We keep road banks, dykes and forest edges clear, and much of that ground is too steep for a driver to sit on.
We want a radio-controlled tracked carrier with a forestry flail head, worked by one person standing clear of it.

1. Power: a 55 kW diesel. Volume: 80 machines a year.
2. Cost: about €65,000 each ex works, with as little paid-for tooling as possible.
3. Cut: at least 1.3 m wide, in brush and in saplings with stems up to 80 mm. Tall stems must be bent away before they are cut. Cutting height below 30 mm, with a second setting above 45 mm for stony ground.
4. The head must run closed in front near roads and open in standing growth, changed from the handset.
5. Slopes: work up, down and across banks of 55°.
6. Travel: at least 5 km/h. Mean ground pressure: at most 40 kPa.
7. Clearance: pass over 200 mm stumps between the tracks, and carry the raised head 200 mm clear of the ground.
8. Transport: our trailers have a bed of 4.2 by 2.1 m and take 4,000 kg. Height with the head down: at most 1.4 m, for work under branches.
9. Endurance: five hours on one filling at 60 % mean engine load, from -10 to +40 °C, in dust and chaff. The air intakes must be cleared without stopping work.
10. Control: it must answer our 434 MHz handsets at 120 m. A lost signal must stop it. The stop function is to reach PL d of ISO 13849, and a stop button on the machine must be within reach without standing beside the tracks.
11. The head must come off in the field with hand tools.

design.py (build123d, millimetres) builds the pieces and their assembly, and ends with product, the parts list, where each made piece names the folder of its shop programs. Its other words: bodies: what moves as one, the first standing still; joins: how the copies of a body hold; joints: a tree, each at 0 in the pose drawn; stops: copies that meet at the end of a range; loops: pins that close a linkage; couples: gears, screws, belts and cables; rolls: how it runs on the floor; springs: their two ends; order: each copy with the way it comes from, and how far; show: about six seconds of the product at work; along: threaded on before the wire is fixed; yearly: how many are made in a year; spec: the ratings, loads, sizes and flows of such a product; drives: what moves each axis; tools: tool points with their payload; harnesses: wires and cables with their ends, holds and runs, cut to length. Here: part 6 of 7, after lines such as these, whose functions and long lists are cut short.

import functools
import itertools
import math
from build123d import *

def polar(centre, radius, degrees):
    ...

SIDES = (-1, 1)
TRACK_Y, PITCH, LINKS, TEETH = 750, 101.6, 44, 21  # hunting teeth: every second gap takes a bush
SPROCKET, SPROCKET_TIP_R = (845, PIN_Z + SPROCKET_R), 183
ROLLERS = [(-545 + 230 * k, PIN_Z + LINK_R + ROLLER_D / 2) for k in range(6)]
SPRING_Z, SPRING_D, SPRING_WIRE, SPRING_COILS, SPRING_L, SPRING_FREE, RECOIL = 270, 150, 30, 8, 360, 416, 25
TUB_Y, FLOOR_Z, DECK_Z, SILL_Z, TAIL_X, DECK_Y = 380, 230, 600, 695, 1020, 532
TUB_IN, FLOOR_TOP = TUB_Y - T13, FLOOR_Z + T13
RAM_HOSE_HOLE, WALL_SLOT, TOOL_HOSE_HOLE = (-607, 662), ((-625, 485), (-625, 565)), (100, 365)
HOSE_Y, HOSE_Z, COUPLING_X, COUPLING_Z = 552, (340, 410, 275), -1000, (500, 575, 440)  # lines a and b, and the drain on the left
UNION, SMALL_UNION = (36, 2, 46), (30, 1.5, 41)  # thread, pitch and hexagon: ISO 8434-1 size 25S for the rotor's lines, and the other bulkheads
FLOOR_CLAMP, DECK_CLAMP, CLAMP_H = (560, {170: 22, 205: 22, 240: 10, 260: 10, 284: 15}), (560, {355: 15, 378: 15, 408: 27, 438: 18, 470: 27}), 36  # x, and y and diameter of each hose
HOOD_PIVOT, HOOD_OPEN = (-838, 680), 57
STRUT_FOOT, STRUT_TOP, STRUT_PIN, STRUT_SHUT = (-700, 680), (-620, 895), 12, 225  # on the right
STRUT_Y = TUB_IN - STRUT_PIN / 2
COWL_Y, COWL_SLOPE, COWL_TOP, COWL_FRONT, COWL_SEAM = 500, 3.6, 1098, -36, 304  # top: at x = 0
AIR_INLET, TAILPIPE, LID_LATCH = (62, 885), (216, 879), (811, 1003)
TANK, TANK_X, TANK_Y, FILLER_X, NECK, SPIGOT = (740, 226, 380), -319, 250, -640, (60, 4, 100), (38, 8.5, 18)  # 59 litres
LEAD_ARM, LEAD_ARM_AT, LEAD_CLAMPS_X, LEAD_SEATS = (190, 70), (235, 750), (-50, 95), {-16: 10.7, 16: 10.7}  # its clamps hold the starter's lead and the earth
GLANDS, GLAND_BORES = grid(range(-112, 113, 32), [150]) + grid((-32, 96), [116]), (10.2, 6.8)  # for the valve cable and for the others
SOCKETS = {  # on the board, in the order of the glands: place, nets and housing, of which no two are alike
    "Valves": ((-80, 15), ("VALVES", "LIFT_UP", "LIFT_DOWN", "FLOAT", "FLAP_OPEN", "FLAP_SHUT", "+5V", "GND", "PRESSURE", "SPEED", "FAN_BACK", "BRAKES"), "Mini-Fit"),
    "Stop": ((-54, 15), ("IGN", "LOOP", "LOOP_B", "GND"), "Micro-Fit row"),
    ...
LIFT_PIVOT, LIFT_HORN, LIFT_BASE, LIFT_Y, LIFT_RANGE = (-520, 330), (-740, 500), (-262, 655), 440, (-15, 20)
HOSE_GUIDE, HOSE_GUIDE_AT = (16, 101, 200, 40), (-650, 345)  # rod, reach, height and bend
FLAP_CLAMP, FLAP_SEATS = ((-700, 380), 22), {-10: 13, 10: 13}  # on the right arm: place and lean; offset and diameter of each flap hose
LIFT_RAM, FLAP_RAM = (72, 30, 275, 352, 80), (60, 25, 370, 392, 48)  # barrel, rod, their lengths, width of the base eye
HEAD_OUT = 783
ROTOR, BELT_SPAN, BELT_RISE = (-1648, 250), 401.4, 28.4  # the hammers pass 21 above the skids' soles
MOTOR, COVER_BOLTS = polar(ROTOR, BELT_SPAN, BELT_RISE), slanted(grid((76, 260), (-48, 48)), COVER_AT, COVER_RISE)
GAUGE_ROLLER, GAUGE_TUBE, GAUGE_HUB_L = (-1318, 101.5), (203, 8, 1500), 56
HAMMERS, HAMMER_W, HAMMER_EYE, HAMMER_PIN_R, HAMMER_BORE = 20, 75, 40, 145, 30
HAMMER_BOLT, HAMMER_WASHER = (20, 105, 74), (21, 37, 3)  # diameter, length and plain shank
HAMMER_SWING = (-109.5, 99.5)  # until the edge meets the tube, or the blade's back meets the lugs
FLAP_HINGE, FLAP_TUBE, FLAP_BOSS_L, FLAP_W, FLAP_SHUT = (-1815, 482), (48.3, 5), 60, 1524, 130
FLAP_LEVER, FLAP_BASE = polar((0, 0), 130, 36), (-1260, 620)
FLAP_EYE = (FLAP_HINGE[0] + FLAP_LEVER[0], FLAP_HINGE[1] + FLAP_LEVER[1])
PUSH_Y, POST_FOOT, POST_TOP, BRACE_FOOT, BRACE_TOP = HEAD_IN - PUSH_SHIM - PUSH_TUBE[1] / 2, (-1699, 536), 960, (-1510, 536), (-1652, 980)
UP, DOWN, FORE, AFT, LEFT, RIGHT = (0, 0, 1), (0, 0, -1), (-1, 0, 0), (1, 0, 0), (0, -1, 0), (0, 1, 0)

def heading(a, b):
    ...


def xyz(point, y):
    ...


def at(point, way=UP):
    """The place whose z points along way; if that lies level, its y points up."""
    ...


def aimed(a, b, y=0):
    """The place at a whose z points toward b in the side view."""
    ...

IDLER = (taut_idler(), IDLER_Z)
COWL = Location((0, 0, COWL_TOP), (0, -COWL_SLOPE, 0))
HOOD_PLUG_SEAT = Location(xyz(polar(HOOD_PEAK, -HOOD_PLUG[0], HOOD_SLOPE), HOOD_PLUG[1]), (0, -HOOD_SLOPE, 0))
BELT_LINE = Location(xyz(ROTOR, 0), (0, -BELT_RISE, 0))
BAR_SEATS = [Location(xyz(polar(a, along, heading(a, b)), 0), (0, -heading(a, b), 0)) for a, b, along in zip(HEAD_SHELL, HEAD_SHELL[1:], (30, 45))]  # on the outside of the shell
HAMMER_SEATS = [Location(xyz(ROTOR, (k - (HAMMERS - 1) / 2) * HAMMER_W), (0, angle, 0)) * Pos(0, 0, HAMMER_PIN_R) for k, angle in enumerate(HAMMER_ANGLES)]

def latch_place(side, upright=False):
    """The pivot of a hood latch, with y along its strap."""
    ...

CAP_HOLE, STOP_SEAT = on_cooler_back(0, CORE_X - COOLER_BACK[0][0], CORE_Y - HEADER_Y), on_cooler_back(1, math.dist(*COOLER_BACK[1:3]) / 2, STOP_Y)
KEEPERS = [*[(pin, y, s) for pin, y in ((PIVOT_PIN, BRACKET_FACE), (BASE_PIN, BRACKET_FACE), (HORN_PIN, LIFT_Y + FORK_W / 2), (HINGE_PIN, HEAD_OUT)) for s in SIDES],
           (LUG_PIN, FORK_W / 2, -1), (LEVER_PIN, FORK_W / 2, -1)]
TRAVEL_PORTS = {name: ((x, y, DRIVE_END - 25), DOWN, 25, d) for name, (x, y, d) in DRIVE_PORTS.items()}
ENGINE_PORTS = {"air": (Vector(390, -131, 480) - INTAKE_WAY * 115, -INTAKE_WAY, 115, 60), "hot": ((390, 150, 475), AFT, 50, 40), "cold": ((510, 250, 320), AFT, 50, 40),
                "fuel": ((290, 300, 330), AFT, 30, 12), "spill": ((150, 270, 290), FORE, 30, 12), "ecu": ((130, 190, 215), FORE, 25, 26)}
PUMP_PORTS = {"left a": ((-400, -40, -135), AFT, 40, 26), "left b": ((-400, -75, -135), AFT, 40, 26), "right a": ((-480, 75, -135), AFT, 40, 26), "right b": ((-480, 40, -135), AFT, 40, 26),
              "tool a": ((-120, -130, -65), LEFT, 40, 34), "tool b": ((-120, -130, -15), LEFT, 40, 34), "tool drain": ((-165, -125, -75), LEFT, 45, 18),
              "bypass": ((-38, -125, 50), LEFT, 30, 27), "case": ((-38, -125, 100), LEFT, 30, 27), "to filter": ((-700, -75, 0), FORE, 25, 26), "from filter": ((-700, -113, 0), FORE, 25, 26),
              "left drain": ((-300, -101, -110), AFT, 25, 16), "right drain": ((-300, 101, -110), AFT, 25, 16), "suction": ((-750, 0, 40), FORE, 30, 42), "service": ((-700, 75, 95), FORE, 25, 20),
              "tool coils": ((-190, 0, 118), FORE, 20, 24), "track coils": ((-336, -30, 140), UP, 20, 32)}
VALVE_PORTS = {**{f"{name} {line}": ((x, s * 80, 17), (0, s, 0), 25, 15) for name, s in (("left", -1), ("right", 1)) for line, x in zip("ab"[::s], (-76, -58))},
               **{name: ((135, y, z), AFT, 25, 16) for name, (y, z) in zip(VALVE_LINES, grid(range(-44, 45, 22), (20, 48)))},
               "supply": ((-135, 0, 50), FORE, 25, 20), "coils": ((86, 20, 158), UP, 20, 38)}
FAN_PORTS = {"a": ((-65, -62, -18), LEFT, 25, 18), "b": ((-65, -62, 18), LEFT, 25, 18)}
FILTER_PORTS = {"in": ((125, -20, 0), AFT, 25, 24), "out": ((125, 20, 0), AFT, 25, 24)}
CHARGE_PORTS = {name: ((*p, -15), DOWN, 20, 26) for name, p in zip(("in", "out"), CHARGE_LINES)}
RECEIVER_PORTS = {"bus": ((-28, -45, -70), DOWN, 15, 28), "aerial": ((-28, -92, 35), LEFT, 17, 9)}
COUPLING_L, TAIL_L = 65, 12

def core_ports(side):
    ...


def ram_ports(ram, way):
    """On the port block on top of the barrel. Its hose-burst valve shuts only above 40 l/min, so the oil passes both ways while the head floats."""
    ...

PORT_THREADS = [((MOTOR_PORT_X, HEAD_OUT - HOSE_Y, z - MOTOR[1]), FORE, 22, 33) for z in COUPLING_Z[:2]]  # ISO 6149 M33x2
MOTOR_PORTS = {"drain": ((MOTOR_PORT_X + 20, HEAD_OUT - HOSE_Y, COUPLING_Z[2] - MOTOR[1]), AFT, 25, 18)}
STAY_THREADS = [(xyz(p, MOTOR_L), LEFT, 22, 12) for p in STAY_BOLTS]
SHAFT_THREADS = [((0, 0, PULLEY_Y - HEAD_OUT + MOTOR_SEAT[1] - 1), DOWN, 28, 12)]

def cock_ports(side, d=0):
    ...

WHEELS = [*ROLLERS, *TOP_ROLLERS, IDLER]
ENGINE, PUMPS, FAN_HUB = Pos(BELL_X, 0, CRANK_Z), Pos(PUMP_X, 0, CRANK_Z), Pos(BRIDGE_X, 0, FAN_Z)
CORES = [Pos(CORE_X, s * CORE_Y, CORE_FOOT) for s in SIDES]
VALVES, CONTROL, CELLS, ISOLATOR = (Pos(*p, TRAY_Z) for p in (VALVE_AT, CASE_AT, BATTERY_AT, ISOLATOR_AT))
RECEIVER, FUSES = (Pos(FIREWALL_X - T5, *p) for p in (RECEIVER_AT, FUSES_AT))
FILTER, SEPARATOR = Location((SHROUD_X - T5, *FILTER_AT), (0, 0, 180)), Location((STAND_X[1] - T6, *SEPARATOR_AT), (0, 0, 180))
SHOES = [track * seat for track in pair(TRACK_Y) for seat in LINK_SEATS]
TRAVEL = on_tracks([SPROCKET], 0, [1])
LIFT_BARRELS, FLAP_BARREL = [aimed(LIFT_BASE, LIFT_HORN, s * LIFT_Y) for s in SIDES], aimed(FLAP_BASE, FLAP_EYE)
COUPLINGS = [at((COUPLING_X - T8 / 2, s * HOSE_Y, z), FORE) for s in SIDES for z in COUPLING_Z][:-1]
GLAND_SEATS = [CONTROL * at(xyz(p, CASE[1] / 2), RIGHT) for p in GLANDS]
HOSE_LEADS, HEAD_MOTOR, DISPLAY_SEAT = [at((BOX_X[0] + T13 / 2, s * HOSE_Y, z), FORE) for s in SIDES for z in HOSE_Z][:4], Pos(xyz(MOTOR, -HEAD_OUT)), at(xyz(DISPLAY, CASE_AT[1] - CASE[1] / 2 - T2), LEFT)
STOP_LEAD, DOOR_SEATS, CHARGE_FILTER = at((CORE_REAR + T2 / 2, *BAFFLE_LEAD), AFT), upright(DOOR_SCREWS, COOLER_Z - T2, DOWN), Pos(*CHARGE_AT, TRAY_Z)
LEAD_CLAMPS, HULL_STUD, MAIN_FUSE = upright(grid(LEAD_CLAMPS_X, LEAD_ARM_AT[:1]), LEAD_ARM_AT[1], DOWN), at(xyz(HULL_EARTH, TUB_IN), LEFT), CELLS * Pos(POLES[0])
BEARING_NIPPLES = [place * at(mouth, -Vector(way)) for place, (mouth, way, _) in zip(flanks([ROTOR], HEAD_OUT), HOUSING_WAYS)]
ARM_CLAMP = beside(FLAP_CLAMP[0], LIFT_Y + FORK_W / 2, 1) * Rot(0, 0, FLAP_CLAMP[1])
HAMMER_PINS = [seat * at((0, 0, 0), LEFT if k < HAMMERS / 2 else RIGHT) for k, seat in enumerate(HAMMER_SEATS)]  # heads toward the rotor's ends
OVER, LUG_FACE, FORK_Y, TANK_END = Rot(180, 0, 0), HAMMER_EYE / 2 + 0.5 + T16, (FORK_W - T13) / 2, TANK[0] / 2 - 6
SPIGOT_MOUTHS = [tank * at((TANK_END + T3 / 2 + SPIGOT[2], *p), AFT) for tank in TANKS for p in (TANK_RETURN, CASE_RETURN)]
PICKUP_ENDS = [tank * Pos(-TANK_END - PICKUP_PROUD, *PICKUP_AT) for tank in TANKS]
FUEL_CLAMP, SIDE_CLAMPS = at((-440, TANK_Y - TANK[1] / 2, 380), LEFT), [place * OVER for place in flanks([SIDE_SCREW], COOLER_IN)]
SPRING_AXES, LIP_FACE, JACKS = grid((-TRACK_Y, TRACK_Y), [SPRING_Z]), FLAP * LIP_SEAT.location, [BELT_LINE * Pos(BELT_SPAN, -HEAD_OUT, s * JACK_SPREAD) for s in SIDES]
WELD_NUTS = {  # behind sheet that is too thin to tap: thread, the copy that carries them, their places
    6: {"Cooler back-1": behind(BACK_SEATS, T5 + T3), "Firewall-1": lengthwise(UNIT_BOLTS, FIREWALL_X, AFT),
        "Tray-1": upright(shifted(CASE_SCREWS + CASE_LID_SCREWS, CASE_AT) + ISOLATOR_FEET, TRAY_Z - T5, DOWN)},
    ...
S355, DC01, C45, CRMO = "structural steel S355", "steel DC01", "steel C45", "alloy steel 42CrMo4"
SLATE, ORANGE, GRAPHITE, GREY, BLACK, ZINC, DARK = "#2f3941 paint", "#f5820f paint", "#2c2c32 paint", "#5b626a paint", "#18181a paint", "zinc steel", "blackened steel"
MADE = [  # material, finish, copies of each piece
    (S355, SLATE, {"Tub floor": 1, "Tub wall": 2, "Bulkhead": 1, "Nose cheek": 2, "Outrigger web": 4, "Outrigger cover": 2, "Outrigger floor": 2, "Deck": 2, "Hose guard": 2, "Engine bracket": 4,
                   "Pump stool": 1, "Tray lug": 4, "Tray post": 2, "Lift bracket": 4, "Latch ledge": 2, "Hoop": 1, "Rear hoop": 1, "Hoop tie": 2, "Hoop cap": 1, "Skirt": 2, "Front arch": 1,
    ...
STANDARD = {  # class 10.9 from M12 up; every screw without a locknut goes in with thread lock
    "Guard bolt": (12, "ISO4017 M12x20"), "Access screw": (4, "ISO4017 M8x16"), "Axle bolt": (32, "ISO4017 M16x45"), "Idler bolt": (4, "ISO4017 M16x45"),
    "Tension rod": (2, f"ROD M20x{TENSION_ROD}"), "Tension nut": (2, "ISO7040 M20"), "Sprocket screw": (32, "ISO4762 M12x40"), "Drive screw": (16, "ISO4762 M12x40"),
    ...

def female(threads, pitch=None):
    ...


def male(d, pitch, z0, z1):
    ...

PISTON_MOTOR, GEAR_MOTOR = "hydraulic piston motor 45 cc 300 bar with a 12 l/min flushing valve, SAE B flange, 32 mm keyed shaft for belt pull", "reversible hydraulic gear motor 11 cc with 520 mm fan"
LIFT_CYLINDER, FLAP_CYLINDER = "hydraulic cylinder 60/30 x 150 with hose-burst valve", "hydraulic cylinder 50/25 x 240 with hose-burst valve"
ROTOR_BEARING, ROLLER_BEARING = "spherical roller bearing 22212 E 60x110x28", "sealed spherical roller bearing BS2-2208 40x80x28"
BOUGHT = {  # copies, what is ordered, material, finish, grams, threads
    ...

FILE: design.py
    "Latch keeper": (2, "weld-on keeper for a rubber draw latch", "stainless steel 304", BLACK, 45),
    "Hose coupling": (3, "hydraulic screw coupling 420 bar, bulkhead M30x1.5", "steel", ZINC, 800, male(30, 1.5, 0, -25)),  # plug and socket as one piece
    "Motor coupling": (2, "hydraulic screw coupling 420 bar, bulkhead ISO 8434-1 25S M36x2", "steel", ZINC, 1150, male(*UNION[:2], 0, -25) + male(*UNION[:2], COUPLING_L - 16, COUPLING_L)),
    "Drain grommet": (1, "split grommet 40 for an 18 mm hose", "rubber NBR", "black rubber", 28),
    "Ram grommet": (2, "grommet 46, 38 bore", "rubber NBR", "black rubber", 16),
    "Tool grommet": (2, "split grommet 56 for a 30 mm hose", "rubber NBR", "black rubber", 50),
    "Flap grommet": (1, "split grommet 56 for two 13 mm hoses", "rubber NBR", "black rubber", 60),
    "Lift barrel": (2, LIFT_CYLINDER, "steel", BLACK, 5200),
    "Lift rod": (2, LIFT_CYLINDER, "hardened shaft steel", "chrome", 2400),
    "Flap barrel": (1, FLAP_CYLINDER, "steel", BLACK, 4400),
    "Flap rod": (1, FLAP_CYLINDER, "hardened shaft steel", "chrome", 1900),
    "Hammer bolt": (HAMMERS, "flail bolt M20x105 10.9 with 74 of plain shank", "steel", ZINC, 325, male(20, 2.5, -HAMMER_BOLT[2], -HAMMER_BOLT[1])),
    "Bearing inner ring": (2, ROTOR_BEARING, "bearing steel 100Cr6", "steel", 520),
    "Bearing outer ring": (2, ROTOR_BEARING, "bearing steel 100Cr6", "steel", 630),
    "Head motor": (1, PISTON_MOTOR, "cast iron", "steel", 21000, female(PORT_THREADS, 2) + female(STAY_THREADS)),
    "Motor shaft": (1, PISTON_MOTOR, "steel", "steel", 2000, female(SHAFT_THREADS)),
    "Rotor key": (1, "parallel key DIN 6885 A 14x9x70", C45, "steel", 66),
    "Motor key": (1, "parallel key DIN 6885 A 10x8x50", C45, "steel", 30),
    "Belt": (1, "banded V-belt 5 x XPB 1400", "rubber CR", "black rubber", 1670),
}
COUNT = {**{name: n for *_, pieces in MADE for name, n in pieces.items()}, **{name: row[0] for name, row in {**STANDARD, **BOUGHT}.items()}}
HANDS = {"left": -1, "right": 1}


def every(*names):
    """All copies of these pieces; a name with a number is that copy."""
    return [copy for name in names for copy in ([f"{name}-{k + 1}" for k in range(COUNT[name])] if name in COUNT else [name])]


def share(k, of, *names):
    """The k-th of so many equal shares of each piece's copies."""
    return [copy for name in names for copy in every(name)[k * COUNT[name] // of:(k + 1) * COUNT[name] // of]]


def half(side, *names):
    return share(side > 0, 2, *names)


def joined(how, hosts, *names):
    """The copies of each piece, dealt out in turn to the hosts."""
    hosts = every(hosts) if isinstance(hosts, str) else hosts
    return [[guests[k * len(guests) // n], hosts[k * len(hosts) // n], how] for guests in map(every, names) for n in [max(len(guests), len(hosts))] for k in range(n)]


# ---------------------------------------------------------------- bodies and joints

WHEEL_NAMES = [f"{hand} {wheel}" for hand in HANDS for wheel in (*[f"roller {k + 1}" for k in range(len(WHEELS) - 1)], "idler")]
WHEEL_COPIES = [copy for s in SIDES for copy in half(s, "Roller", "Idler")]
AXLES = [copy for s in SIDES for copy in half(s, "Roller axle", "Top axle", "Idler axle")]
HEAD_SIDES, COWLS, STUBS = every("Left head side", "Right head side"), every("Left cowl", "Right cowl"), every("Drive stub", "Idle stub")
NUTS = [(f"Weld nut M{d}-{k + 1}", *seat) for d, hosts in WELD_NUTS.items() for k, seat in enumerate((host, place) for host, places in hosts.items() for place in places)]


def pin_set(k):
    return [every("Pivot pin", "Base pin", "Fork pin")[k], *share(k, len(KEEPERS), "Keeper", "Keeper screw"), *[f"Pin nipple-{k - 1}"] * (k > 1)]


def hinge(name, on, point, axis=RIGHT, **more):
    return {"name": name, "type": "hinge", "on": on, "moves": name, "at": tuple(point), "axis": tuple(axis), **more}


def slide(name, on, point, axis, travel, **more):
    return {**hinge(name, on, point, axis, range=travel, **more), "type": "slide"}


def ram_joints(name, on, y, base, eye, pivot, swing):
    """Barrel and rod of a ram whose eye swings about the pivot."""
    eyes = [polar(pivot, math.dist(pivot, eye), heading(pivot, eye) - turn) for turn in range(swing[0], swing[1] + 1)]
    turns, strokes = [(heading(base, eye) - heading(base, p) + 180) % 360 - 180 for p in eyes], [math.dist(base, p) - math.dist(base, eye) for p in eyes]
    return [hinge(f"{name} barrel", on, xyz(base, y), range=(round(min(turns), 1), round(max(turns), 1))),
            slide(f"{name} rod", f"{name} barrel", xyz(eye, y), xyz(polar((0, 0), 1, heading(base, eye)), 0), (round(min(strokes), 1), round(max(strokes), 1)))]


BODIES = {
    "frame": ["Tub floor-1"],
    "crank": every("Flywheel", "Flywheel coupling", "Flywheel screw", "Pump shaft"),
    "fan": ["Fan-1"],
    "hood": every("Front hood", "Hood plug", "Grille frame", "Grille", "Latch keeper", "Hood foot", "Strut boss", "Strut pin-2"),
    "strut barrel": ["Strut barrel-1"],
    "strut rod": ["Strut rod-1"],
    "lid": every("Lid", "Lid handle", "Lid latch"),
    "lift": every("Lift arm", "Arm top", "Arm bottom", "Lift boss", "Grease nipple", "Lift bush", "Pivot washer", "Lift beam", "Tool plate", "Coupling plate", "Flap clamp",
                  "Motor coupling", "Hose coupling", "Bulkhead nut", "Coupling nut", "Bearing nipple", "Inner seal", "Plate washer", "Bar cap", "Cover plug", "Tool bolt", *HEAD_SIDES, "Head shell", "Head beam",
                  "Counter bar", "Head plate", "Head hook", "Ram lug", "Doubler", "Doubler bolt", "Skid web", "Skid sole", "Slot filler", "Skid bolt", "Roller bracket", "Roller stub",
                  "Bracket bolt", "Bearing outer ring", "Bore circlip", "Bearing housing", "Idle housing", "Housing screw", "Rotor seal", "End cap", "Guard ring", "Motor plate", "Plate bolt", "Head motor", "Motor bolt",
                  "Belt", "Cover post", "Belt cover", "Cover rim", "Cover bolt", "Push rail", "Push post", "Push gusset", "Push arm", "Push bar", "Push brace", "Push bolt", "Push nut",
                  "Post sleeve", "Brace sleeve", "Jack lug", "Jack screw", "Jack nut", "Wear liner", "Bar bolt", "Gauge inner ring", "Motor pipe", "Coupling stay", "Stay bolt", "Hose guide",
                  "Cover bridge", "Post screw", "Flap washer", "Push washer", *[copy for k in range(4, 9) for copy in pin_set(k)]),
    "head motor": every("Motor shaft", "Motor pulley", "Motor key", "Pulley washer-2", "Pulley bolt-2"),
    "rotor": every("Rotor tube", "Rotor disc", "Labyrinth ring", *STUBS, "Hammer lug", "Hammer sleeve", "Hammer bolt", "Hammer washer", "Hammer nut",
                   "Bearing inner ring", "Shaft circlip", "Pulley spacer", "Rotor pulley", "Rotor key", "Pulley washer-1", "Pulley bolt-1"),
    "gauge roller": every("Gauge tube", "Gauge hub", "Gauge outer ring", "Gauge seal"),
    "flap": every("Flap skin", "Flap tube", "Flap beam", "Flap boss", "Flap bush", "Flap rib", "Flap lever", "Flap lip", "Lip strip", "Lip screw", "Lip nut", *pin_set(9)),
    "flap barrel": ["Flap barrel-1"],
    "flap rod": ["Flap rod-1"],
    **{f"hammer {k + 1}": [copy] for k, copy in enumerate(every("Hammer"))},
    **{name: [WHEEL_COPIES[k], *share(k, len(WHEEL_NAMES), "Bush", "Bush circlip", "Wheel seal")] for k, name in enumerate(WHEEL_NAMES)},
}
JOINTS = [
    hinge("crank", "frame", ENGINE.position, AFT),
    hinge("fan", "frame", FAN_HUB.position, AFT),
    hinge("lift", "frame", xyz(LIFT_PIVOT, 0), range=LIFT_RANGE),
    hinge("head motor", "lift", xyz(MOTOR, -HEAD_OUT), LEFT),
    hinge("rotor", "lift", xyz(ROTOR, 0), LEFT),
    hinge("gauge roller", "lift", xyz(GAUGE_ROLLER, 0), LEFT),
    hinge("flap", "lift", xyz(FLAP_HINGE, 0), LEFT, range=(0, FLAP_SHUT)),
    *ram_joints("flap", "lift", 0, FLAP_BASE, FLAP_EYE, FLAP_HINGE, (-FLAP_SHUT, 0)),
    *[hinge(f"hammer {k + 1}", "rotor", seat.position, range=HAMMER_SWING, holds_by="load") for k, seat in enumerate(HAMMER_SEATS)],
    hinge("hood", "frame", xyz(HOOD_PIVOT, 0), LEFT, range=(0, HOOD_OPEN), holds_by=["Strut barrel-1", "Strut rod-1"], after={f"{hand} latch": 45 for hand in HANDS}),
    *ram_joints("strut", "hood", STRUT_Y, STRUT_TOP, STRUT_FOOT, HOOD_PIVOT, (0, HOOD_OPEN)),
    slide("lid", "frame", xyz(LID_LATCH, 0), UP, (0, 300), comes_out=True, holds_by="hand", after={f"{hand} pawl": 90 for hand in HANDS}),
]
for hand, s in HANDS.items():
    BODIES |= {f"{hand} sprocket": half(s, "Travel hub", "Sprocket", "Sprocket screw"),
               f"{hand} tensioner": half(s, "Yoke arm", "Yoke pad", "Yoke back", "Adjuster barrel", "Adjuster rod", "Grease valve", "Adjuster screw", "Spring pusher", "Spring guide", "Tension rod", "Tension nut",
                                         "Idler axle", "Idler bolt") + share(WHEEL_NAMES.index(f"{hand} idler"), len(WHEEL_NAMES), "Collar seal", "Seal collar", "Oil plug"),
               f"{hand} barrel": half(s, "Lift barrel"), f"{hand} rod": half(s, "Lift rod"), f"{hand} latch": half(s, "Latch strap"), f"{hand} pawl": half(s, "Lid pawl")}
    JOINTS += [hinge(f"{hand} sprocket", "frame", xyz(SPROCKET, s * TRACK_Y), LEFT),
               slide(f"{hand} tensioner", "frame", xyz(IDLER, s * TRACK_Y), AFT, (0, RECOIL)),
               hinge(f"{hand} idler", f"{hand} tensioner", xyz(IDLER, s * TRACK_Y), LEFT),
               *[hinge(f"{hand} roller {k + 1}", "frame", xyz(p, s * TRACK_Y), LEFT) for k, p in enumerate(WHEELS[:-1])],
               *ram_joints(hand, "frame", s * LIFT_Y, LIFT_BASE, LIFT_HORN, LIFT_PIVOT, LIFT_RANGE),
               hinge(f"{hand} latch", "frame", latch_place(s).position, latch_place(s).x_axis.direction, range=(0, 100), holds_by=half(s, "Latch strap", "Latch keeper")),
               hinge(f"{hand} pawl", "lid", xyz(LID_LATCH, s * COWL_Y), LEFT, range=(0, 90), holds_by=half(s, "Lid latch", "Lid pawl"))]

JOINS = [
    *[[copy, host, "weld"] for copy, host, _ in NUTS],
    *joined("weld", "Tub wall", "Tub floor", "Bulkhead", "Nose cheek", "Outrigger web", "Outrigger cover", "Outrigger floor", "Deck", "Hose guard", "Engine bracket", "Cooler floor"),
    *joined("weld", [copy for s in SIDES for copy in half(s, "Tub wall", "Tray post")], "Tray lug"),
    *joined("weld", "Tub floor", "Bulkhead", "Pump stool", "Floor clamp"),
    ["Deck clamp-1", "Deck-1", "weld"],
    *joined("weld", ["Deck-2"], "Twin clamp", "Cleaner stand"),
    *joined("weld", "Outrigger cover", "Outrigger web", "Frame top"),
    *joined("weld", every("Outrigger web")[::2], "Lift bracket"),
    *joined("weld", "Latch ledge", "Lift bracket", "Latch anchor"),
    *joined("weld", "Deck", "Lift bracket", "Outrigger web", "Tray post", "Hoop", "Rear hoop", "Rear arch", "Cooler side"),
    *joined("weld", "Hoop tie", "Hoop", "Rear hoop"),
    *joined("weld", "Hoop cap", "Hoop", "Rear hoop"),
    *joined("weld", "Skirt", "Deck", "Front arch", "Middle arch"),
    *joined("weld", "Cooler side", "Cooler floor", "Rear arch"),
    *joined("weld", 2 * every("Cooler side"), "Pack lug"),
    *joined("glue", "Cooler floor", "Floor seal"),
    *joined("glue", "Cooler baffle", "Baffle seal"),
    *joined("weld", "Frame top", "Frame side", "Front bracket", "Rear bracket", "Drive plate", "Spring seat", "Outrigger web"),
    *joined("weld", "Frame side", "Yoke guide", "Spring seat"),
    *joined("weld", every("Frame side")[::2], "Drive plate", "Outrigger web", "Outrigger floor"),
    *joined("weld", "Drive plate", "Hose guard"),
    *joined("weld", every("Frame side")[1::2], "Frame rib"),
    *joined("weld", [half(s, name)[1] for s in SIDES for name in ("Frame side", "Frame side", "Rear bracket")], "Lashing eye"),
    ["Rating plate-1", "Front bracket-2", "glue"],
    *joined("press", WHEEL_COPIES, "Bush", "Wheel seal"),
    *joined("press", AXLES, "Seal collar"),
    *joined("press", "Seal collar", "Collar seal"),
    *joined("weld", "Yoke back", "Yoke arm"),
    *joined("weld", "Yoke arm", "Yoke pad"),
    *joined("weld", "Spring pusher", "Spring guide"),
    *joined("weld", "Tray", "Battery frame"),
    *joined("weld", "Lead arm", "Firewall", "Lead clamp"),
    ["Hull stud-1", "Tub wall-2", "weld"],
    *joined("press", every("Main fuse", "Engine"), "Terminal boot"),
    *joined("press", "Fuse box", "Small boot"),
    *joined("snap", "Isolator", "Isolator cover"),
    ["Flap grommet-1", "Outrigger web-3", "press"],
    *joined("weld", "Tank shell", "Tank side", "Tank floor", "Tank front", "Tank rear", "Tank baffle", "Filler neck", "Hatch flange"),
    ["Fuel clamp-1", "Tank shell-2", "weld"],
    *joined("weld", "Tank floor", "Tank side", "Tank front", "Tank rear", "Drain pad"),
    *joined("weld", "Tank side", "Tank front", "Tank rear"),
    *joined("weld", "Tank rear", "Tank spigot"),
    *joined("weld", "Tank front", "Pickup pipe"),
    ["Return pipe-1", "Tank rear-1", "weld"],
    *joined("weld", "Fan bridge", "Guard end"),
    *joined("weld", "Fan shroud", "Shroud spacer", "Shroud ear"),
    *joined("clamp", "Silencer", "Tailpipe"),
    *joined("press", "Control case", "Standoff"),
    *joined("weld", "Control case", "Control panel", "Case end"),
    *joined("weld", "Control panel", "Case end", "Dash plate"),
    *joined("glue", "Control lid", "Case gasket"),
    *joined("snap", "Control panel", "Display"),
    *joined("weld", "Lid", "Lid handle"),
    *joined("snap", "Lid", "Lid latch"),
    *joined("weld", COWLS, "Lid strike"),
    *joined("weld", "Front hood", "Grille frame", "Latch keeper", "Strut boss", "Hood foot"),
    *joined("weld", "Grille frame", "Grille"),  # spot welds
    *joined("press", "Front hood", "Hood plug"),
    *joined("weld", "Lift arm", "Lift boss", "Tool plate", "Arm top", "Arm bottom"),
    *joined("weld", "Lift boss", "Arm top", "Arm bottom"),
    *joined("weld", "Tool plate", "Arm top", "Arm bottom"),
    *joined("weld", "Lift beam", "Tool plate", "Lift arm-1", "Lift arm-3"),
    ["Hose guide-1", "Lift arm-2", "weld"],
    *joined("weld", ["Lift arm-4"], "Coupling plate", "Flap clamp"),
    *joined("press", "Lift boss", "Lift bush"),
    *joined("weld", HEAD_SIDES, "Head shell", "Head beam"),
    *joined("weld", "Head shell", "Head beam", "Head hook", "Ram lug", "Push rail"),
    *joined("weld", "Head plate", "Head hook", "Ram lug"),
    *joined("weld", "Head beam", "Head hook", "Ram lug"),
    *joined("weld", "Left head side", "Cover post", "Jack lug"),
    *joined("weld", "Right head side", "Guard ring"),
    *joined("weld", "Skid web", "Skid sole", "Slot filler"),
    *joined("weld", "Roller bracket", "Roller stub"),
    *joined("weld", "Gauge tube", "Gauge hub"),
    *joined("press", "Gauge hub", "Gauge outer ring", "Gauge seal"),
    *joined("weld", "Rotor tube", "Rotor disc", "Labyrinth ring", "Hammer lug"),
    *joined("weld", STUBS, "Rotor disc"),
    *joined("press", STUBS, "Bearing inner ring"),
    *joined("press", "Bearing housing", "Bearing outer ring-1", "Rotor seal"),
    *joined("snap", WHEEL_COPIES, "Bush circlip"),
    *joined("snap", "Bearing housing", "Bore circlip"),
    *joined("snap", "Idle stub", "Shaft circlip"),
    *joined("press", "Idle housing", "End cap"),
    *joined("press", every("Bearing housing", "Idle housing"), "Inner seal"),
    *joined("weld", "Belt cover", "Cover rim"),
    *joined("press", "Belt cover", "Cover plug"),
    *joined("weld", "Flap skin", "Flap tube", "Flap beam", "Flap rib", "Flap lever"),
    *joined("weld", "Flap beam", "Flap tube", "Flap boss", "Flap rib"),
    *joined("weld", "Flap tube", "Flap boss"),
    *joined("press", "Flap boss", "Flap bush"),
    *joined("weld", "Push gusset", "Push post", "Push arm"),
    *joined("weld", "Push bar", "Push arm", "Bar cap"),
    *joined("weld", "Push post", "Post sleeve"),
    *joined("weld", "Push brace", "Brace sleeve"),
]


# ---------------------------------------------------------------- order of assembly

AWAY = 3600


def put(way, *names, first=0, via=(), then=None):
    """A step for each name or list of copies. Their way out is along way; or first so far along it, by the moves in via, and then away."""
    route = {"path": [tuple(Vector(way) * first), *via, tuple(Vector(then) * AWAY)]} if then else {"from": tuple(way), "travel": AWAY}
    return [{"put": every(name) if isinstance(name, str) else name, **route} for name in names]


def sideways(*names, inward=False, **route):
    return [step for name in names for s in SIDES for step in put((0, -s if inward else s, 0), half(s, name), **route)]


def both_faces(*names, first=70):
    """Pieces on the outer and the inner face of the track frames."""
    return [step for name in names for s in SIDES for step in put((0, s, 0), half(s, name)[1::2]) + put((0, -s, 0), half(s, name)[::2], first=first, then=DOWN)]


def group(name, start, *steps):
    return [{"group": name, "steps": [{"put": every(*start)}, *itertools.chain(*steps)]}]


def nuts_on(host, then=DOWN):
    return [step for copy, on, place in NUTS if on == host for step in put(axis_of(place), copy, first=20, then=then)]


def with_nuts(way, *names, then=DOWN):
    """Pieces that get their weld nuts on the bench."""
    return [step for host in every(*names) for step in group(host.lower(), [host], nuts_on(host, then)) + put(way, f"@{host.lower()}")]


def pinned(k, first=0, then=None):
    (centre, d, toward), _, s = KEEPERS[k]
    shaft, plate, *screws = pin_set(k)
    return put((0, s, 0), shaft, first=first, then=then) + put(xyz(polar((0, 0), 1, toward), 0), plate, first=6, via=[(0, s * 30, 0)], then=then or (0, s, 0)) + put((0, s, 0), screws, first=40, then=then)


def wheel(k):
    s = SIDES[k >= len(WHEELS)]
    out, back = (0, s, 0), (0, -s, 0)
    bushes, *rings = (share(k, len(WHEEL_NAMES), name) for name in ("Bush", "Bush circlip", "Wheel seal", "Collar seal", "Seal collar"))
    inner, outer = zip(*rings)
    return group(WHEEL_NAMES[k], [WHEEL_COPIES[k]], put(back, bushes[0]), put(out, AXLES[k], bushes[1], *outer), put(back, *inner), put(out, f"Oil plug-{k + 1}"))


def track_frame(hand, s):
    out, one = (0, s, 0), lambda *names: half(s, *names)
    return group(f"{hand} track frame", one("Frame top"), put(DOWN, *one("Frame side", "Drive plate", "Spring seat")), put(FORE, one("Yoke guide")),
                 put(UP, one("Front bracket", "Rear bracket")), put(out, one("Frame rib", "Lashing eye"))) + put(DOWN, f"@{hand} track frame")


def running_gear(hand, s):
    out, back, one = (0, s, 0), (0, -s, 0), lambda *names: half(s, *names)
    return [*group(f"{hand} spring pack", one("Spring pusher"), put(AFT, *one("Spring guide", "Tension rod", "Recoil spring", "Cage plate", "Tension nut"))),  # the nut draws the spring down
            *put(DOWN, f"@{hand} spring pack"), *put(AFT, one("Cage screw"), first=50, then=DOWN),
            *group(f"{hand} tensioner", one("Yoke back"), put(FORE, one("Yoke arm"), one("Yoke pad")), put(AFT, one("Adjuster barrel", "Adjuster rod")), put(out, one("Grease valve")),
                   put(FORE, f"@{hand} idler"), put(back, one("Idler bolt")[0]), put(out, one("Idler bolt")[1])),
            *put(FORE, f"@{hand} tensioner"), *put(FORE, one("Adjuster screw"), first=40, then=DOWN),
            *put(DOWN, *[f"@{hand} roller {k + 1}" for k in range(len(ROLLERS))]), *put(UP, f"@{hand} roller 7", f"@{hand} roller 8"),
            *put(out, one("Travel motor", "Travel hub")), *put(back, one("Drive screw"), first=200, then=DOWN), *put(out, one("Sprocket"), one("Sprocket screw"))]


def tank(name, s, fittings, cock, sender, extra, inside=()):
    one = lambda *names: half(s, *names)
    return group(name, one("Tank shell"), put(DOWN, *one("Tank baffle", "Tank front", "Tank rear"), *inside, *one("Tank side", "Tank floor", "Drain pad")), put(AFT, one("Tank spigot")), put(FORE, one("Pickup pipe")),
                 put(UP, *one("Filler neck", "Hatch flange")), extra, put(AFT, *fittings), put(FORE, cock), put(DOWN, one("Drain plug")),
                 put(UP, *one("Hatch gasket", "Hatch cover"), one("Hatch screw"), sender)) + \
        put((0, -s, 0), f"@{name}", first=40, via=[(0, 0, 175), (0, s * (40 - TANK_Y), 0)], then=AFT)


def track(s):
    shoes = [put(axis_of(SHOES[k]), f"Shoe-{k + 1}", share(k, 2 * LINKS, "Shoe bolt"), first=40, then=(0, s, 0)) for k in range((s > 0) * LINKS, (1 + (s > 0)) * LINKS)]
    return [{"put": half(s, "Track chain"), "in_place": "wound"}, *itertools.chain(*shoes)]  # the chain is shod first, laid round open and closed by its master pin


def axis_of(place):
    return tuple(place.z_axis.direction)


ROOF_UP, LIP_OUT, BRACE_UP, JACK_OUT = axis_of(COWL), axis_of(LIP_FACE), aimed(BRACE_FOOT, BRACE_TOP).z_axis.direction, -BELT_LINE.x_axis.direction
ORDER = [
    # The welded chassis
    {"put": ["Tub floor-1"]}, *sideways("Tub wall", "Nose cheek", "Outrigger web", "Outrigger floor"), *with_nuts(UP, "Pump stool", "Engine bracket"),
    *put(UP, "Bulkhead", "Outrigger cover", "Deck", "Tray post", "Tray lug"),
    *put(UP, every("Lift bracket")[::2], every("Lift bracket")[1::2]), *put(UP, "Floor clamp", "Deck clamp", "Twin clamp", "Cleaner stand", "Latch ledge", "Latch anchor", "Hoop", "Hoop tie", "Rear hoop"), *with_nuts(UP, "Hoop cap"),
    *with_nuts(UP, "Rear arch"), *with_nuts(AFT, "Cooler floor", then=UP), *put(AFT, "Cooler side", "Pack lug"), *put(LEFT, "Hull stud", first=20, then=AFT),
    *with_nuts(LEFT, "Skirt-1"), *with_nuts(RIGHT, "Skirt-2"), *with_nuts(UP, "Front arch", "Middle arch"),
    *[step for hand, s in HANDS.items() for step in track_frame(hand, s)], *put(AFT, "Hose guard"),
    # Lift
    *group("lift frame", ["Tool plate"], put(AFT, "Lift beam", every("Lift arm")[::2]), sideways("Lift boss", "Arm top", "Arm bottom"),
           put(LEFT, "Lift arm-2", "Hose guide"), put(RIGHT, "Lift arm-4", "Coupling plate", "Flap clamp"),
           put(LEFT, "Lift bush-1", "Lift bush-2"), put(RIGHT, "Lift bush-3", "Lift bush-4"), put(DOWN, "Grease nipple"), put(FORE, every("Hose coupling")[1:]), put(AFT, every("Coupling nut")[1:])),
    *sideways("Ram grommet"), *put(FORE, "Tool grommet", "Drain grommet", "Flap grommet", "@lift frame"), *put(DOWN, "Pivot washer"),
    *[step for s in SIDES for step in put((-1, 0, -0.1), half(s, "Lift barrel", "Lift rod"), first=100, then=UP)],
    *[step for k in range(6) for step in pinned(k, 122, DOWN if k < 2 else None)],
    # Running gear
    *[step for k in range(len(WHEEL_NAMES)) for step in wheel(k)], *[step for hand, s in HANDS.items() for step in running_gear(hand, s)],
    *both_faces("Rock guard", "Idler guard", "Guard bolt", "Axle washer", "Axle bolt"), *sideways("Access cover", "Access screw"), *put(LEFT, "Rating plate"),
    # Tanks, engine and pumps
    *tank("fuel tank", 1, ("Spill tail", "Spigot plug"), "Fuel cock", "Fuel sender", put(LEFT, "Fuel clamp")),
    *tank("oil tank", -1, ("Hose tail", "Case tail"), "Oil cock", "Oil sender", [{"put": ["Strainer-1"], "path": [(36, 0, 0), (306, -15, 0), (0, 0, AWAY)]}], ["Return pipe"]), *put(UP, "Tank bolt", "Engine mount"),
    *put(LEFT, "Fuel separator", first=150, then=UP), *put(AFT, every("Stand screw")[4:]),
    *group("power pack", ["Engine", "Flywheel"], put(FORE, "Flywheel coupling", "Flywheel screw", "Pump plate", "Bell bolt", every("Pump stack", "Pump shaft")), put(FORE, "Pump bolt", first=38, then=DOWN),
           put(UP, "Silencer"), put(UP, "Silencer bolt-1", first=30, then=LEFT), put(UP, "Silencer bolt-2", first=30, then=RIGHT), put(FORE, "Heat shield"), put(UP, "Shield screw")),
    *put(UP, "@power pack", first=128, then=AFT), *put(LEFT, "Tailpipe"),
    *put(UP, every("Mount bolt")[:2], "Mount bolt-5"), *put(UP, every("Mount bolt")[2:4], first=40, via=[(0, 50, 0)], then=UP),
    # Coolers
    *group("fan bridge", ["Fan bridge"], nuts_on("Fan bridge-1"), put(AFT, "Guard end"), put(FORE, "Fan motor", "Fan screw"), put(AFT, "Fan")),  # the shaft stays in the motor, and the fan goes onto it
    *group("cooler pack", ["Fan shroud"], nuts_on("Fan shroud-1", AFT), put(AFT, "Shroud spacer", "Shroud ear", "Pack mount"), put(FORE, "@fan bridge", every("Bridge screw")[:4], "Oil filter"),
           put(AFT, "Filter screw", "Oil cooler", "Radiator"), put(FORE, "Shroud screw", "Coolant bottle", every("Bridge screw")[4:])),
    *put(UP, "Floor seal", "@cooler pack", first=5, then=AFT), *put(AFT, "Pack bolt"), *put(DOWN, "Chaff door", "Wing screw"),
    *group("baffle", ["Cooler baffle"], put(FORE, "Baffle grommet", "Baffle seal")), *put(AFT, "@baffle", "Baffle screw"),
    *put(RIGHT, "Return clamp", first=20, via=[(-60, 0, 0)], then=UP), *put(LEFT, "Cable clamp", first=20, via=[(-60, 0, 0)], then=UP), *sideways("Side screw", "Hoop screw"),
    *put(UP, "Air cleaner", first=40, via=[(100, 0, 0)], then=UP), *put(DOWN, every("Stand screw")[:4], first=30, then=RIGHT),
    # Firewall, tray and electrics
    *group("firewall", ["Firewall"], nuts_on("Firewall-1"), put(AFT, "Lead arm"), put(DOWN, "Lead clamp"), put(FORE, "Receiver", "Fuse box", "Coax grommet", every("Unit screw")[:4])),
    *put(FORE, "@firewall", first=400, then=UP), *sideways("Tie screw"),
    *group("control box", ["Control case"], put(LEFT, "Case end", "Control panel", "Dash plate"), put(DOWN, "Standoff"), put(UP, "Controller board", "Board screw"), put(RIGHT, "Large gland", "Gland"), put(LEFT, "Gland nut", first=20, then=UP),
           put(LEFT, "Display", "Key switch"), put(RIGHT, "Switch nut-1", first=45, then=UP)),
    *group("tray", ["Tray"], nuts_on("Tray-1"), put(UP, "Battery frame")), *put(UP, "@tray", first=100, then=(-1, 0, 1)),
    *put(UP, "Tray screw", first=250, then=FORE), *put(UP, "Filler cap", "Valve block", "Charge filter", "Valve screw", "Battery", "Main fuse", "Battery strap", "Strap screw", "@control box", every("Case screw")[:2]),
    *put(UP, "Isolator", every("Unit screw")[4:], first=250, then=FORE), *put(UP, "Hood buffer", "Work lamp", "Lamp grommet"),
    *put(UP, "Terminal boot-1"), *put(UP, "Terminal boot-2", first=230, via=[(150, 0, 0)], then=UP), *put(FORE, "Small boot", first=80, then=UP),
    *put(UP, "Isolator cover", first=250, then=FORE),
    *group("cooler back", ["Cooler back"], nuts_on("Cooler back-1", FORE), put(axis_of(STOP_SEAT), "Stop button"), put(axis_of(STOP_SEAT * OVER), "Switch nut-2")),
    *put(AFT, "@cooler back"), *sideways("Back screw"), *put(UP, "Radiator cap"),
    *group("control lid", ["Control lid"], put(DOWN, "Case gasket")), *put(UP, "@control lid", every("Case screw")[2:]),
    *[step for s in SIDES for step in track(s)],
    # The head
    *group("drive stub", ["Drive stub"], put(RIGHT, "Rotor disc-2", "Rotor disc-1")), *group("idle stub", ["Idle stub"], put(LEFT, "Rotor disc-4", "Rotor disc-3")),
    *[step for k in range(1, HAMMERS + 1) for step in group(f"hammer {k}", [f"Hammer-{k}"], put(LEFT, f"Hammer sleeve-{k}"))],
    *group("rotor", ["Rotor tube"], put(LEFT, "@drive stub"), put(RIGHT, "@idle stub"), sideways("Labyrinth ring"), *[put(axis_of(seat), share(k, HAMMERS, "Hammer lug")) for k, seat in enumerate(HAMMER_SEATS)],
           *[put(axis_of(seat), f"@hammer {k}") + put(axis_of(place), f"Hammer bolt-{k}", first=HAMMER_BOLT[1] + 4, then=axis_of(seat))
             + put(axis_of(place * OVER), f"Hammer washer-{k}", f"Hammer nut-{k}", first=34, then=axis_of(seat)) for k, (seat, place) in enumerate(zip(HAMMER_SEATS, HAMMER_PINS), 1)]),
    # Each housing takes its bearing and seal on the bench, and is drawn onto the journal by the inner ring
    *group("drive bearing", ["Bearing housing"], put(RIGHT, half(-1, "Bearing inner ring", "Bearing outer ring"), "Bore circlip", "Inner seal-1"), put(axis_of(BEARING_NIPPLES[0]), "Bearing nipple-1")),
    *group("idle bearing", ["Idle housing"], put(LEFT, half(1, "Bearing inner ring", "Bearing outer ring"), "Inner seal-2"), put(RIGHT, "Bearing nipple-2")),
    *group("gauge roller", ["Gauge tube"], sideways("Gauge hub"), *[put((0, s, 0), half(s, "Gauge inner ring", "Gauge outer ring")) for s in SIDES], sideways("Gauge seal")),
    *group("flap", ["Flap tube"], sideways("Flap boss"), put(AFT, "Flap skin", "Flap lever"), put(FORE, "Flap beam"), put((-1, 0, 1), "Flap rib"), sideways("Flap bush"), put(LIP_OUT, "Flap lip", "Lip strip", "Lip screw"),
           put(axis_of(LIP_FACE * OVER), "Lip nut")),
    *group("push frame", ["Push bar"], sideways("Bar cap"), put((1, 0, -1), "Push arm"), put(AFT, every("Push gusset")[::2]), put(DOWN, "Push post", "Post sleeve"), put(AFT, every("Push gusset")[1::2])),
    *[step for hand, s in HANDS.items() for step in group(f"{hand} brace", half(s, "Push brace"), *[put(BRACE_UP * end, copy) for end, copy in zip(SIDES, half(s, "Brace sleeve"))])],
    *group("belt cover", ["Belt cover"], put(RIGHT, "Cover rim-1", "Cover rim-2"), put(LEFT, "Cover plug")),
    *[step for hand, s in HANDS.items() for step in group(f"{hand} skid", half(s, "Skid web"), put((-1, 0, -1), half(s, "Skid sole")), put(UP, half(s, "Slot filler")))
      + group(f"{hand} stub", half(s, "Roller bracket"), put((0, -s, 0), half(s, "Roller stub")))],
    *group("head", ["Head shell"], put(AFT, "Head beam"), put((1, 0, 1), "Head hook", "Ram lug"), put(DOWN, "Head plate"), put(UP, "Push rail"),
           put(LEFT, "Left head side", "Cover post", "Jack lug"), put(RIGHT, "Right head side", "Guard ring"),
           put(DOWN, "Wear liner"), *[put(DOWN, f"Counter bar-{k + 1}") + put(axis_of(seat), share(k, 2, "Bar bolt")) for k, seat in enumerate(BAR_SEATS)],
           put(DOWN, "@rotor"), put(LEFT, "@drive bearing"), put(RIGHT, "@idle bearing", "Shaft circlip"), sideways("Housing screw", "Doubler", "Doubler bolt"),
           put(RIGHT, "End cap"), put(LEFT, "Pulley spacer", "Rotor seal", "Motor plate", "Plate washer", "Plate bolt"),
           put(RIGHT, every("Head motor", "Motor shaft"), first=110, then=UP), put(RIGHT, "Motor bolt-1", first=34, then=UP), put(RIGHT, "Motor bolt-2", first=34, then=AFT),
           put(LEFT, "Jack nut"), put(JACK_OUT, "Jack screw", first=72, then=LEFT),
           put(AFT, "Motor pipe", "Motor coupling", "Coupling stay"), put(RIGHT, "Stay bolt", first=30, then=UP), put(FORE, "Hose coupling-1", first=70, then=DOWN), put(AFT, "Bulkhead nut", "Coupling nut-1"),
           put(AFT, "Rotor key", "Motor key", first=10, then=LEFT), put(LEFT, "Rotor pulley", "Motor pulley", "Pulley washer", "Pulley bolt"),
           [{"put": ["Belt-1"], "in_place": "wound"}],  # it is slipped over the pulleys while the motor is slid back
           put(DOWN, "@gauge roller"), put(LEFT, "@left stub"), put(RIGHT, "@right stub"), put(DOWN, "@left skid", "@right skid"), sideways("Bracket bolt", "Skid bolt"), put(LEFT, "Cover bridge", "Post screw", "@belt cover", "Cover bolt"),
           put(FORE, "@flap", "Flap washer"), put(UP, every("Flap barrel", "Flap rod")), pinned(6), pinned(7), pinned(8, 100, UP), pinned(9, 100, UP),
           put(UP, "@push frame"), put((1, 0, 0.3), "@left brace", "@right brace"), put(UP, "Push washer", first=60, then=AFT), sideways("Push bolt"), sideways("Push nut", inward=True, first=50, then=UP)),
    *put(UP, "@head", first=40, then=FORE), *put(AFT, "Tool bolt-1", "Tool bolt-2", first=40, then=DOWN), *put(AFT, "Tool bolt-3", "Tool bolt-4", first=40, then=UP),
    # Hoods
    *[step for (hand, s), sheet in zip(HANDS.items(), COWLS)
      for step in group(f"{hand} cowl", [sheet], put((0, -s, 0), *half(s, "Lid strike", "Screen mesh", "Screen")), put((0, s, 0), half(s, "Screen screw")), put((0, -s, 0), half(s, "Screen nut")))
      + put((0, s, 0.02), f"@{hand} cowl")],
    *sideways("Cowl screw"), *put(ROOF_UP, "Roof screw", "Aerial"), *put(axis_of(COWL * OVER), "Aerial nut", first=30, via=[(500, 0, 0)], then=UP),
    *group("lid", ["Lid"], put(ROOF_UP, "Lid handle"), *[put((0, s, 0), half(s, "Lid latch", "Lid pawl")) for s in SIDES]),
    *put(COWL.x_axis.direction, "@lid", first=30, then=UP), *put(ROOF_UP, "Lid peg"),  # the pegs stay in, and the lid lifts off their heads
    *put(LEFT, every("Strut barrel", "Strut rod"), "Strut pin-1", first=30, then=UP),
    *group("hood", ["Front hood"], put(DOWN, "Strut boss", "Hood foot"), put(FORE, "Grille frame"), put((1, 0, -1), "Grille"), sideways("Latch keeper"), put(axis_of(HOOD_PLUG_SEAT), "Hood plug")),
    *put((-0.4, 0, 1), "@hood"), *sideways("Hood pivot", "Latch strap"),
    *put(LEFT, "Strut pin-2", first=30, via=[(200, 0, -46)], then=RIGHT),  # the strut is pinned while the hood stands open
]


#
# MAIN    12 V from the battery, through the 300 A fuse on its post and the isolator, in 35 mm2 to starter and alternator. Every live stud is covered.
# GND     Battery minus goes to the engine, and on to the hull, in 35 mm2. The board's ground does not touch its case.
# BAT     MAIN through the 15 A fuse.
# IGN     BAT through the 4 A fuse and the key, 2.2 A: receiver, display, lamp, the 5 V regulator and the stop loop.
# +5V     0.15 A: processor, CAN transceiver, the two-axis slope sensor on the board, the lift's pressure sensor and the tanks' senders.
# SAFE    Two force-guided relays in series; one pole of each feeds the valves, the other the pumps. When either drops, the pumps centre, the brakes close and the engine stops.
#         The stop button and the receiver have two contacts each. Their first ones break the first coil's plus (LOOP, LOOP_OK), their second ones the second coil's minus (LOOP_B, LOOP_B_OK).
#         Each coil has its own switch. The processor reads all four of these nets and each relay's opening contact, and does not start while they disagree.
# CAN     To engine, receiver and display, 2 m in all. Both of its 120 ohm terminators are on the board.
# VALVES  SAFE through a 7.5 A fuse: eight valve coils of 1 A, six of them on at most.
# PUMPS   SAFE through a 7.5 A fuse: six pump coils of 0.9 A, three of them on at most, and the engine's run input.
# Every coil and the lamp has a low-side switch of its own on the board; SOCKETS lists the cable that reaches it. The pumps' coils run on timer PWM, with a shunt for each pump.
#
# Oil     The tank feeds the gear pump (27 l/min) and the charge pump (35 l/min), which fills the three closed loops of tracks and rotor through the 10 um filter.
#         Flushing valves bleed each loop's hot oil into the cases, and the motors' drains join the pumps' case. The valve block serves rams, fan, brakes and speed range.
#         Case oil and the valves' return both go through cooler and return filter, 62 l/min; only cold oil opens the 2 bar bypass from the case to the tank.

CUT_LENGTHS = {  # between the holds of each run
    "left track a": [790, 515], "left track b": [790, 440], "right track a": [870, 440], "right track b": [870, 515], "left brake": [1315, 445],
    "left speed": [1315, 480], "right brake": [1240, 480], "right speed": [1285, 445], "left drain": [720, 385], "right drain": [720, 385], "left lift a": [530],
    "left lift b": [520], "right lift a": [520], "right lift b": [530], "tool a": [710, 750], "tool b": [705, 765], "tool drain": [690, 750], "flap a": [1480, 485, 285],
    "flap b": [1405, 480, 330], "flap ram a": [845], "flap ram b": [805], "fan a": [1115, 620], "fan b": [1115, 615], "supply": [610], "return": [1140, 445, 165],
    "case": [545, 625], "cooled oil": [595], "filtered oil": [595, 585], "suction": [416], "fuel": [370, 1055, 490], "filtered fuel": [215], "spill": [395],
    "hot water": [565], "cold water": [465], "intake": [370], "Battery plus": [295], "Starter": [101, 147, 315], "Earth": [275, 147, 360], "Fuse feed": [160], "Fuse earth": [215],
    "Valves": [160, 320], "Stop": [165, 1125, 725, 320, 530], "Engine": [160, 990], "Receiver": [160, 445], "Supply": [155, 415], "Tool pump": [160, 535],
    "Track pumps": [155, 370], "Lamp": [165, 435, 91], "Key": [155], "Display": [170], "Aerial": [265, 200], "overflow": [295], "Fuel sender": [140, 685],
    "Oil sender": [145, 415], "head motor drain": [151], "cold bypass": [216], "charge": [310], "filtered charge": [310], "Hull earth": [155],
}
TOOL_HOSE, TRACK_HOSE, SERVICE_HOSE, SMALL_HOSE, FLAP_HOSE, PILOT_HOSE = (("hydraulic hose", d, bore_d) for d, bore_d in ((30, 19), (22, 13), (18, 10), (15, 8), (13, 6), (10, 5)))
SUCTION_HOSE, RETURN_HOSE = (("NBR oil hose", d, bore_d) for d, bore_d in ((42, 32), (27, 19)))
FUEL_HOSE, WATER_HOSE, VENT_HOSE, AIR_HOSE = ("NBR fuel hose", 14, 8), ("EPDM hose", 40, 32), ("EPDM hose", 12, 7), ("air hose", 60, 54)
CORE_COLOURS = ("brown", "blue", "black", "grey", "white", "green", "red", "yellow", "pink", "violet", "orange", "red-blue")
PIPED = "Lamp grommet-1"  # the carrier is piped and wired while the hoods and the control lid are still off


def end(on, place, port, by="fitting", **more):
    seat = place * at(*port[:2])
    return {"on": on, "by": by, "at": tuple(seat.position), "out": axis_of(seat), **more}


def through(copy, place):
    return {"by": copy, "at": tuple(place.position), "along": axis_of(place)}


def harness(name, start, way, finish, after=PIPED, cover=None, **content):
    """One run from end to end; way lists its holds, and the points that the fitter leads it by."""
    lengths, holds = iter(CUT_LENGTHS[name]), {}
    run = ["a", next(lengths)]
    for stage in way:
        if isinstance(stage, dict):
            holds[key := f"hold {len(holds) + 1}"] = stage
            run += [key, next(lengths)]
        else:
            run.append(stage)
    return {"name": name, "after": after, "ends": {"a": start, "b": finish}, "holds": holds, "runs": [{"via": [*run, "b"], "cover": cover} if cover else [*run, "b"]], **content}


def hose(name, size, start, way, finish, after=PIPED, cover=None):
    kind, d, bore_d = size
    return harness(name, start, way, finish, after, cover, cables=[{"kind": f"{kind} {d}x{bore_d} black", "d": d, "from": "a", "to": "b"}])


def strap(name, wire, start, way, finish, cover=None):
    net, size, amps = wire
    return harness(name, start, way, finish, cover=cover, wires=[[net, "a.1", "b.1", size, amps]])


def socket(name):
    return {"board": "Controller board-1", "ref": f"J{list(SOCKETS).index(name) + 1}", "fitted_in_place": True, **({"keyed": "one row of pins, where the other Micro-Fits have two"} if SOCKETS[name][2] == "Micro-Fit row" else {})}

def cable(name, amps, way, finish):
    """From its socket on the board, through its gland."""
    k, nets = list(SOCKETS).index(name), SOCKETS[name][1]
    kind = f"{len(nets)}x{0.75 if len(nets) == 4 else 0.25} screened cable" if "CAN_H" in nets else f"{len(nets)}x{0.75 if len(nets) > 4 or amps < 0.5 else 1} cable"
    cores = [[net, str(pin), str(pin), colour, 0.05 if net.startswith(("CAN", "PRESSURE", "+5V")) else 6 if net == "VALVES" else amps] for pin, (net, colour) in enumerate(zip(nets, CORE_COLOURS), 1)]
    return harness(name, socket(name), [through(every("Large gland", "Gland")[k], GLAND_SEATS[k] * Pos(0, 0, 7)), *way], finish,
                   cables=[{"kind": kind, "d": GLAND_BORES[k > 0], "from": "a", "to": "b", "cores": cores}])


def leads(name, size, amps, finish):
    """Single wires inside the control case."""
    wires = [[net, f"a.{pin}", f"b.{pin}", f"{size} {colour}", amps] for pin, (net, colour) in enumerate(zip(SOCKETS[name][1], CORE_COLOURS), 1)]
    return harness(name, socket(name), [], finish, cover="twisted", wires=wires)


def unit(on, place, ports):
    return lambda name, by="fitting", **more: end(on, place, ports[name], by, **more)


def lug(on, place, stud, out, size=8, axis=UP, stacked=0):
    return end(on, place, (Vector(stud) + Vector(axis) * stacked, out), f"ring M{size}", row=axis)


pump, valve, engine, fan = unit("Pump stack-1", PUMPS, PUMP_PORTS), unit("Valve block-1", VALVES, VALVE_PORTS), unit("Engine-1", ENGINE, ENGINE_PORTS), unit("Fan motor-1", FAN_HUB, FAN_PORTS)
oil_filter, separator, charge_filter = unit("Oil filter-1", FILTER, FILTER_PORTS), unit("Fuel separator-1", SEPARATOR, FILTER_PORTS), unit("Charge filter-1", CHARGE_FILTER, CHARGE_PORTS)
oil_cooler, radiator, receiver = unit("Oil cooler-1", CORES[0], core_ports(-1)), unit("Radiator-1", CORES[1], core_ports(1)), unit("Receiver-1", RECEIVER, RECEIVER_PORTS)


def spigot(k):
    return end(every("Hose tail", "Case tail", "Spill tail")[k], SPIGOT_MOUTHS[k], ((0, 0, TAIL_L), UP))


def cock(k):
    return end(every("Oil cock", "Fuel cock")[k], PICKUP_ENDS[k], cock_ports(SIDES[k])["out"])


def coupling(k, way):
    """The first three come with the head."""
    return end(every("Motor coupling", "Hose coupling")[k], COUPLINGS[k], ((0, 0, way * COUPLING_L), (0, 0, way)), **{"after": "Tool bolt-4"} if k < 3 else {})


def clamped(copy, clamp, k, side, z):
    x, seats = clamp
    return through(copy, at((x, side * list(seats)[k], z + CLAMP_H), AFT))


def held(copy, place):
    """Through a single clamp that stands there."""
    return through(copy, at((place * Pos(0, 0, CLAMP_H)).position, AFT))


def guided(k):
    return HOSE_GUIDE_AT[0], 15 - HOSE_Y, COUPLING_Z[k] - 45


def under_arm(k):
    return [held(copy, place * Pos(0, list(LEAD_SEATS)[k])) for copy, place in zip(every("Lead clamp"), LEAD_CLAMPS)]


def track_hose(hand, s, line):
    near = (line == "a") == (s > 0)  # the outer hose goes to the nearer port
    hold = clamped(*half(s, "Floor clamp"), FLOOR_CLAMP, near, s, FLOOR_TOP)
    _, y, z = hold["at"]
    return hose(f"{hand} track {line}", TRACK_HOSE, pump(f"{hand} {line}"), [(0, y - s * 125, 315), (280, y, z), hold],
                end(*half(s, "Travel motor"), TRAVEL[s > 0], TRAVEL_PORTS["b" if line == "a" else "a"]), cover="sleeve")


def travel_line(hand, name, size, start, way, port):
    """A pilot or drain line: through the bulkhead and the floor clamp. The further out it lies there, the sooner it turns to its port."""
    s = HANDS[hand]
    finish = end(*half(s, "Travel motor"), TRAVEL[s > 0], TRAVEL_PORTS[port])
    x, _, z = finish["at"]
    hold = clamped(*half(s, "Floor clamp"), FLOOR_CLAMP, 4 if name == "drain" else 2 + (x < SPROCKET[0]), s, FLOOR_TOP)
    y = hold["at"][1]
    return hose(f"{hand} {name}", size, start, [*way, (350, y, 284), hold, (x - (0 if name == "drain" else 45), y + s * 68, z + 10)], finish)


PILOT_WAYS = {
    ("left", "brake"): [(-120, -150, 660), (20, -150, 655), (170, -190, 650), (255, -275, 500), (275, -280, 350)],
    ("left", "speed"): [(-120, -132, 660), (20, -132, 655), (180, -170, 645), (245, -245, 500), (265, -245, 350)],
    ("right", "brake"): [(-120, 150, 660), (40, 165, 655), (180, 170, 540), (210, 215, 360)], ("right", "speed"): [(-120, 140, 678), (40, 150, 672), (195, 150, 545), (215, 190, 370)],
}
HARNESSES = [
    *[track_hose(hand, s, line) for hand, s in HANDS.items() for line in "ab"],
    *[travel_line(hand, name, PILOT_HOSE, valve(f"{hand} {name}"), way, name) for (hand, name), way in PILOT_WAYS.items()],
    *[travel_line(hand, "drain", SMALL_HOSE, pump(f"{hand} drain"), [(50, s * 112, 355), (190, s * 240, 300)], f"{hand} drain") for hand, s in HANDS.items()],
    *[hose(f"{hand} lift {line}", PILOT_HOSE, valve(f"{hand} {line}"), [(x, s * TANK_Y, RAM_HOSE_HOLE[1] + rise), (RAM_HOSE_HOLE[0], s * TUB_IN, RAM_HOSE_HOLE[1] + rise)],
           end(*half(s, "Lift barrel"), LIFT_BARRELS[s > 0], ram_ports(LIFT_RAM, 1)[line]))
      for hand, s in HANDS.items() for line, x, rise in zip("ab"[::s], (-596, -582), (8, -8))],  # a lowers by both piston sides, b raises by both rod sides
    *[hose(f"tool {line}", TOOL_HOSE, pump(f"tool {line}"), [(105, -TUB_Y, HOSE_Z[k]), (-60, -HOSE_Y, HOSE_Z[k]), through(f"Tool grommet-{k + 1}", HOSE_LEADS[k]), guided(k)],
           coupling(k, -1), cover="sleeve") for k, line in enumerate("ab")],
    hose("tool drain", SERVICE_HOSE, pump("tool drain"), [(62, -TUB_Y, 312), (-80, -HOSE_Y, HOSE_Z[2]), through("Drain grommet-1", HOSE_LEADS[2]), guided(2)], coupling(2, -1)),
    hose("head motor drain", SERVICE_HOSE, coupling(2, 1), [], end("Head motor-1", HEAD_MOTOR, MOTOR_PORTS["drain"]), "Tool bolt-4"),
    *[hose(f"flap {line}", FLAP_HOSE, valve(f"flap {line}"), [(-120, y, 660), (40, y, 650), (x, y + 20, 520), (x, 260, HOSE_Z[0] + 40 + 2 * seat), (x - 20, TUB_Y + 40, HOSE_Z[0] + 2 * seat),
                                                              (-60, HOSE_Y, HOSE_Z[0] + seat), through("Flap grommet-1", HOSE_LEADS[3] * Pos(0, seat)),
                                                              through("Flap clamp-1", ARM_CLAMP * at((0, seat, CLAMP_H), AFT))], coupling(k + 3, -1))
      for k, (line, x, y, seat) in enumerate(zip("ab", (140, 120), (108, 128), FLAP_SEATS))],
    *[hose(f"flap ram {line}", FLAP_HOSE, coupling(k + 3, 1), [(-1185, 500, 560 + 40 * k), (-1225, 280, 665 + 18 * k), (-1295, 50 + 20 * k, 680)],
           end("Flap barrel-1", FLAP_BARREL, ram_ports(FLAP_RAM, -1)[line]), "Tool bolt-4") for k, line in enumerate("ab")],
    *[hose(f"fan {line}", SMALL_HOSE, valve(f"fan {line}"), [(-120, y, 695), (200, y, 700), clamped("Deck clamp-1", DECK_CLAMP, k, -1, DECK_Z)], fan(line))
      for line, y, k in (("a", -205, 1), ("b", -185, 0))],
    hose("supply", SERVICE_HOSE, pump("service"), [(-730, 75, 545), (-825, 40, 615), (-740, 0, 695)], valve("supply")),
    hose("return", SERVICE_HOSE, valve("return"), [(-120, -232, 700), (200, -232, 705), clamped("Deck clamp-1", DECK_CLAMP, 3, -1, DECK_Z), held("Return clamp-1", SIDE_CLAMPS[0])], oil_cooler("side")),
    hose("case", RETURN_HOSE, pump("case"), [(250, -270, 560), (400, -385, 622), clamped("Deck clamp-1", DECK_CLAMP, 2, -1, DECK_Z), (800, -420, 695), (1000, -440, 755)], oil_cooler("case"), cover="sleeve"),
    hose("cold bypass", RETURN_HOSE, pump("bypass"), [], spigot(1)),
    hose("charge", TRACK_HOSE, pump("to filter"), [], charge_filter("in")),
    hose("filtered charge", TRACK_HOSE, charge_filter("out"), [], pump("from filter")),
    hose("cooled oil", RETURN_HOSE, oil_cooler("top"), [(960, -130, 1065), (850, -225, 1015)], oil_filter("in")),
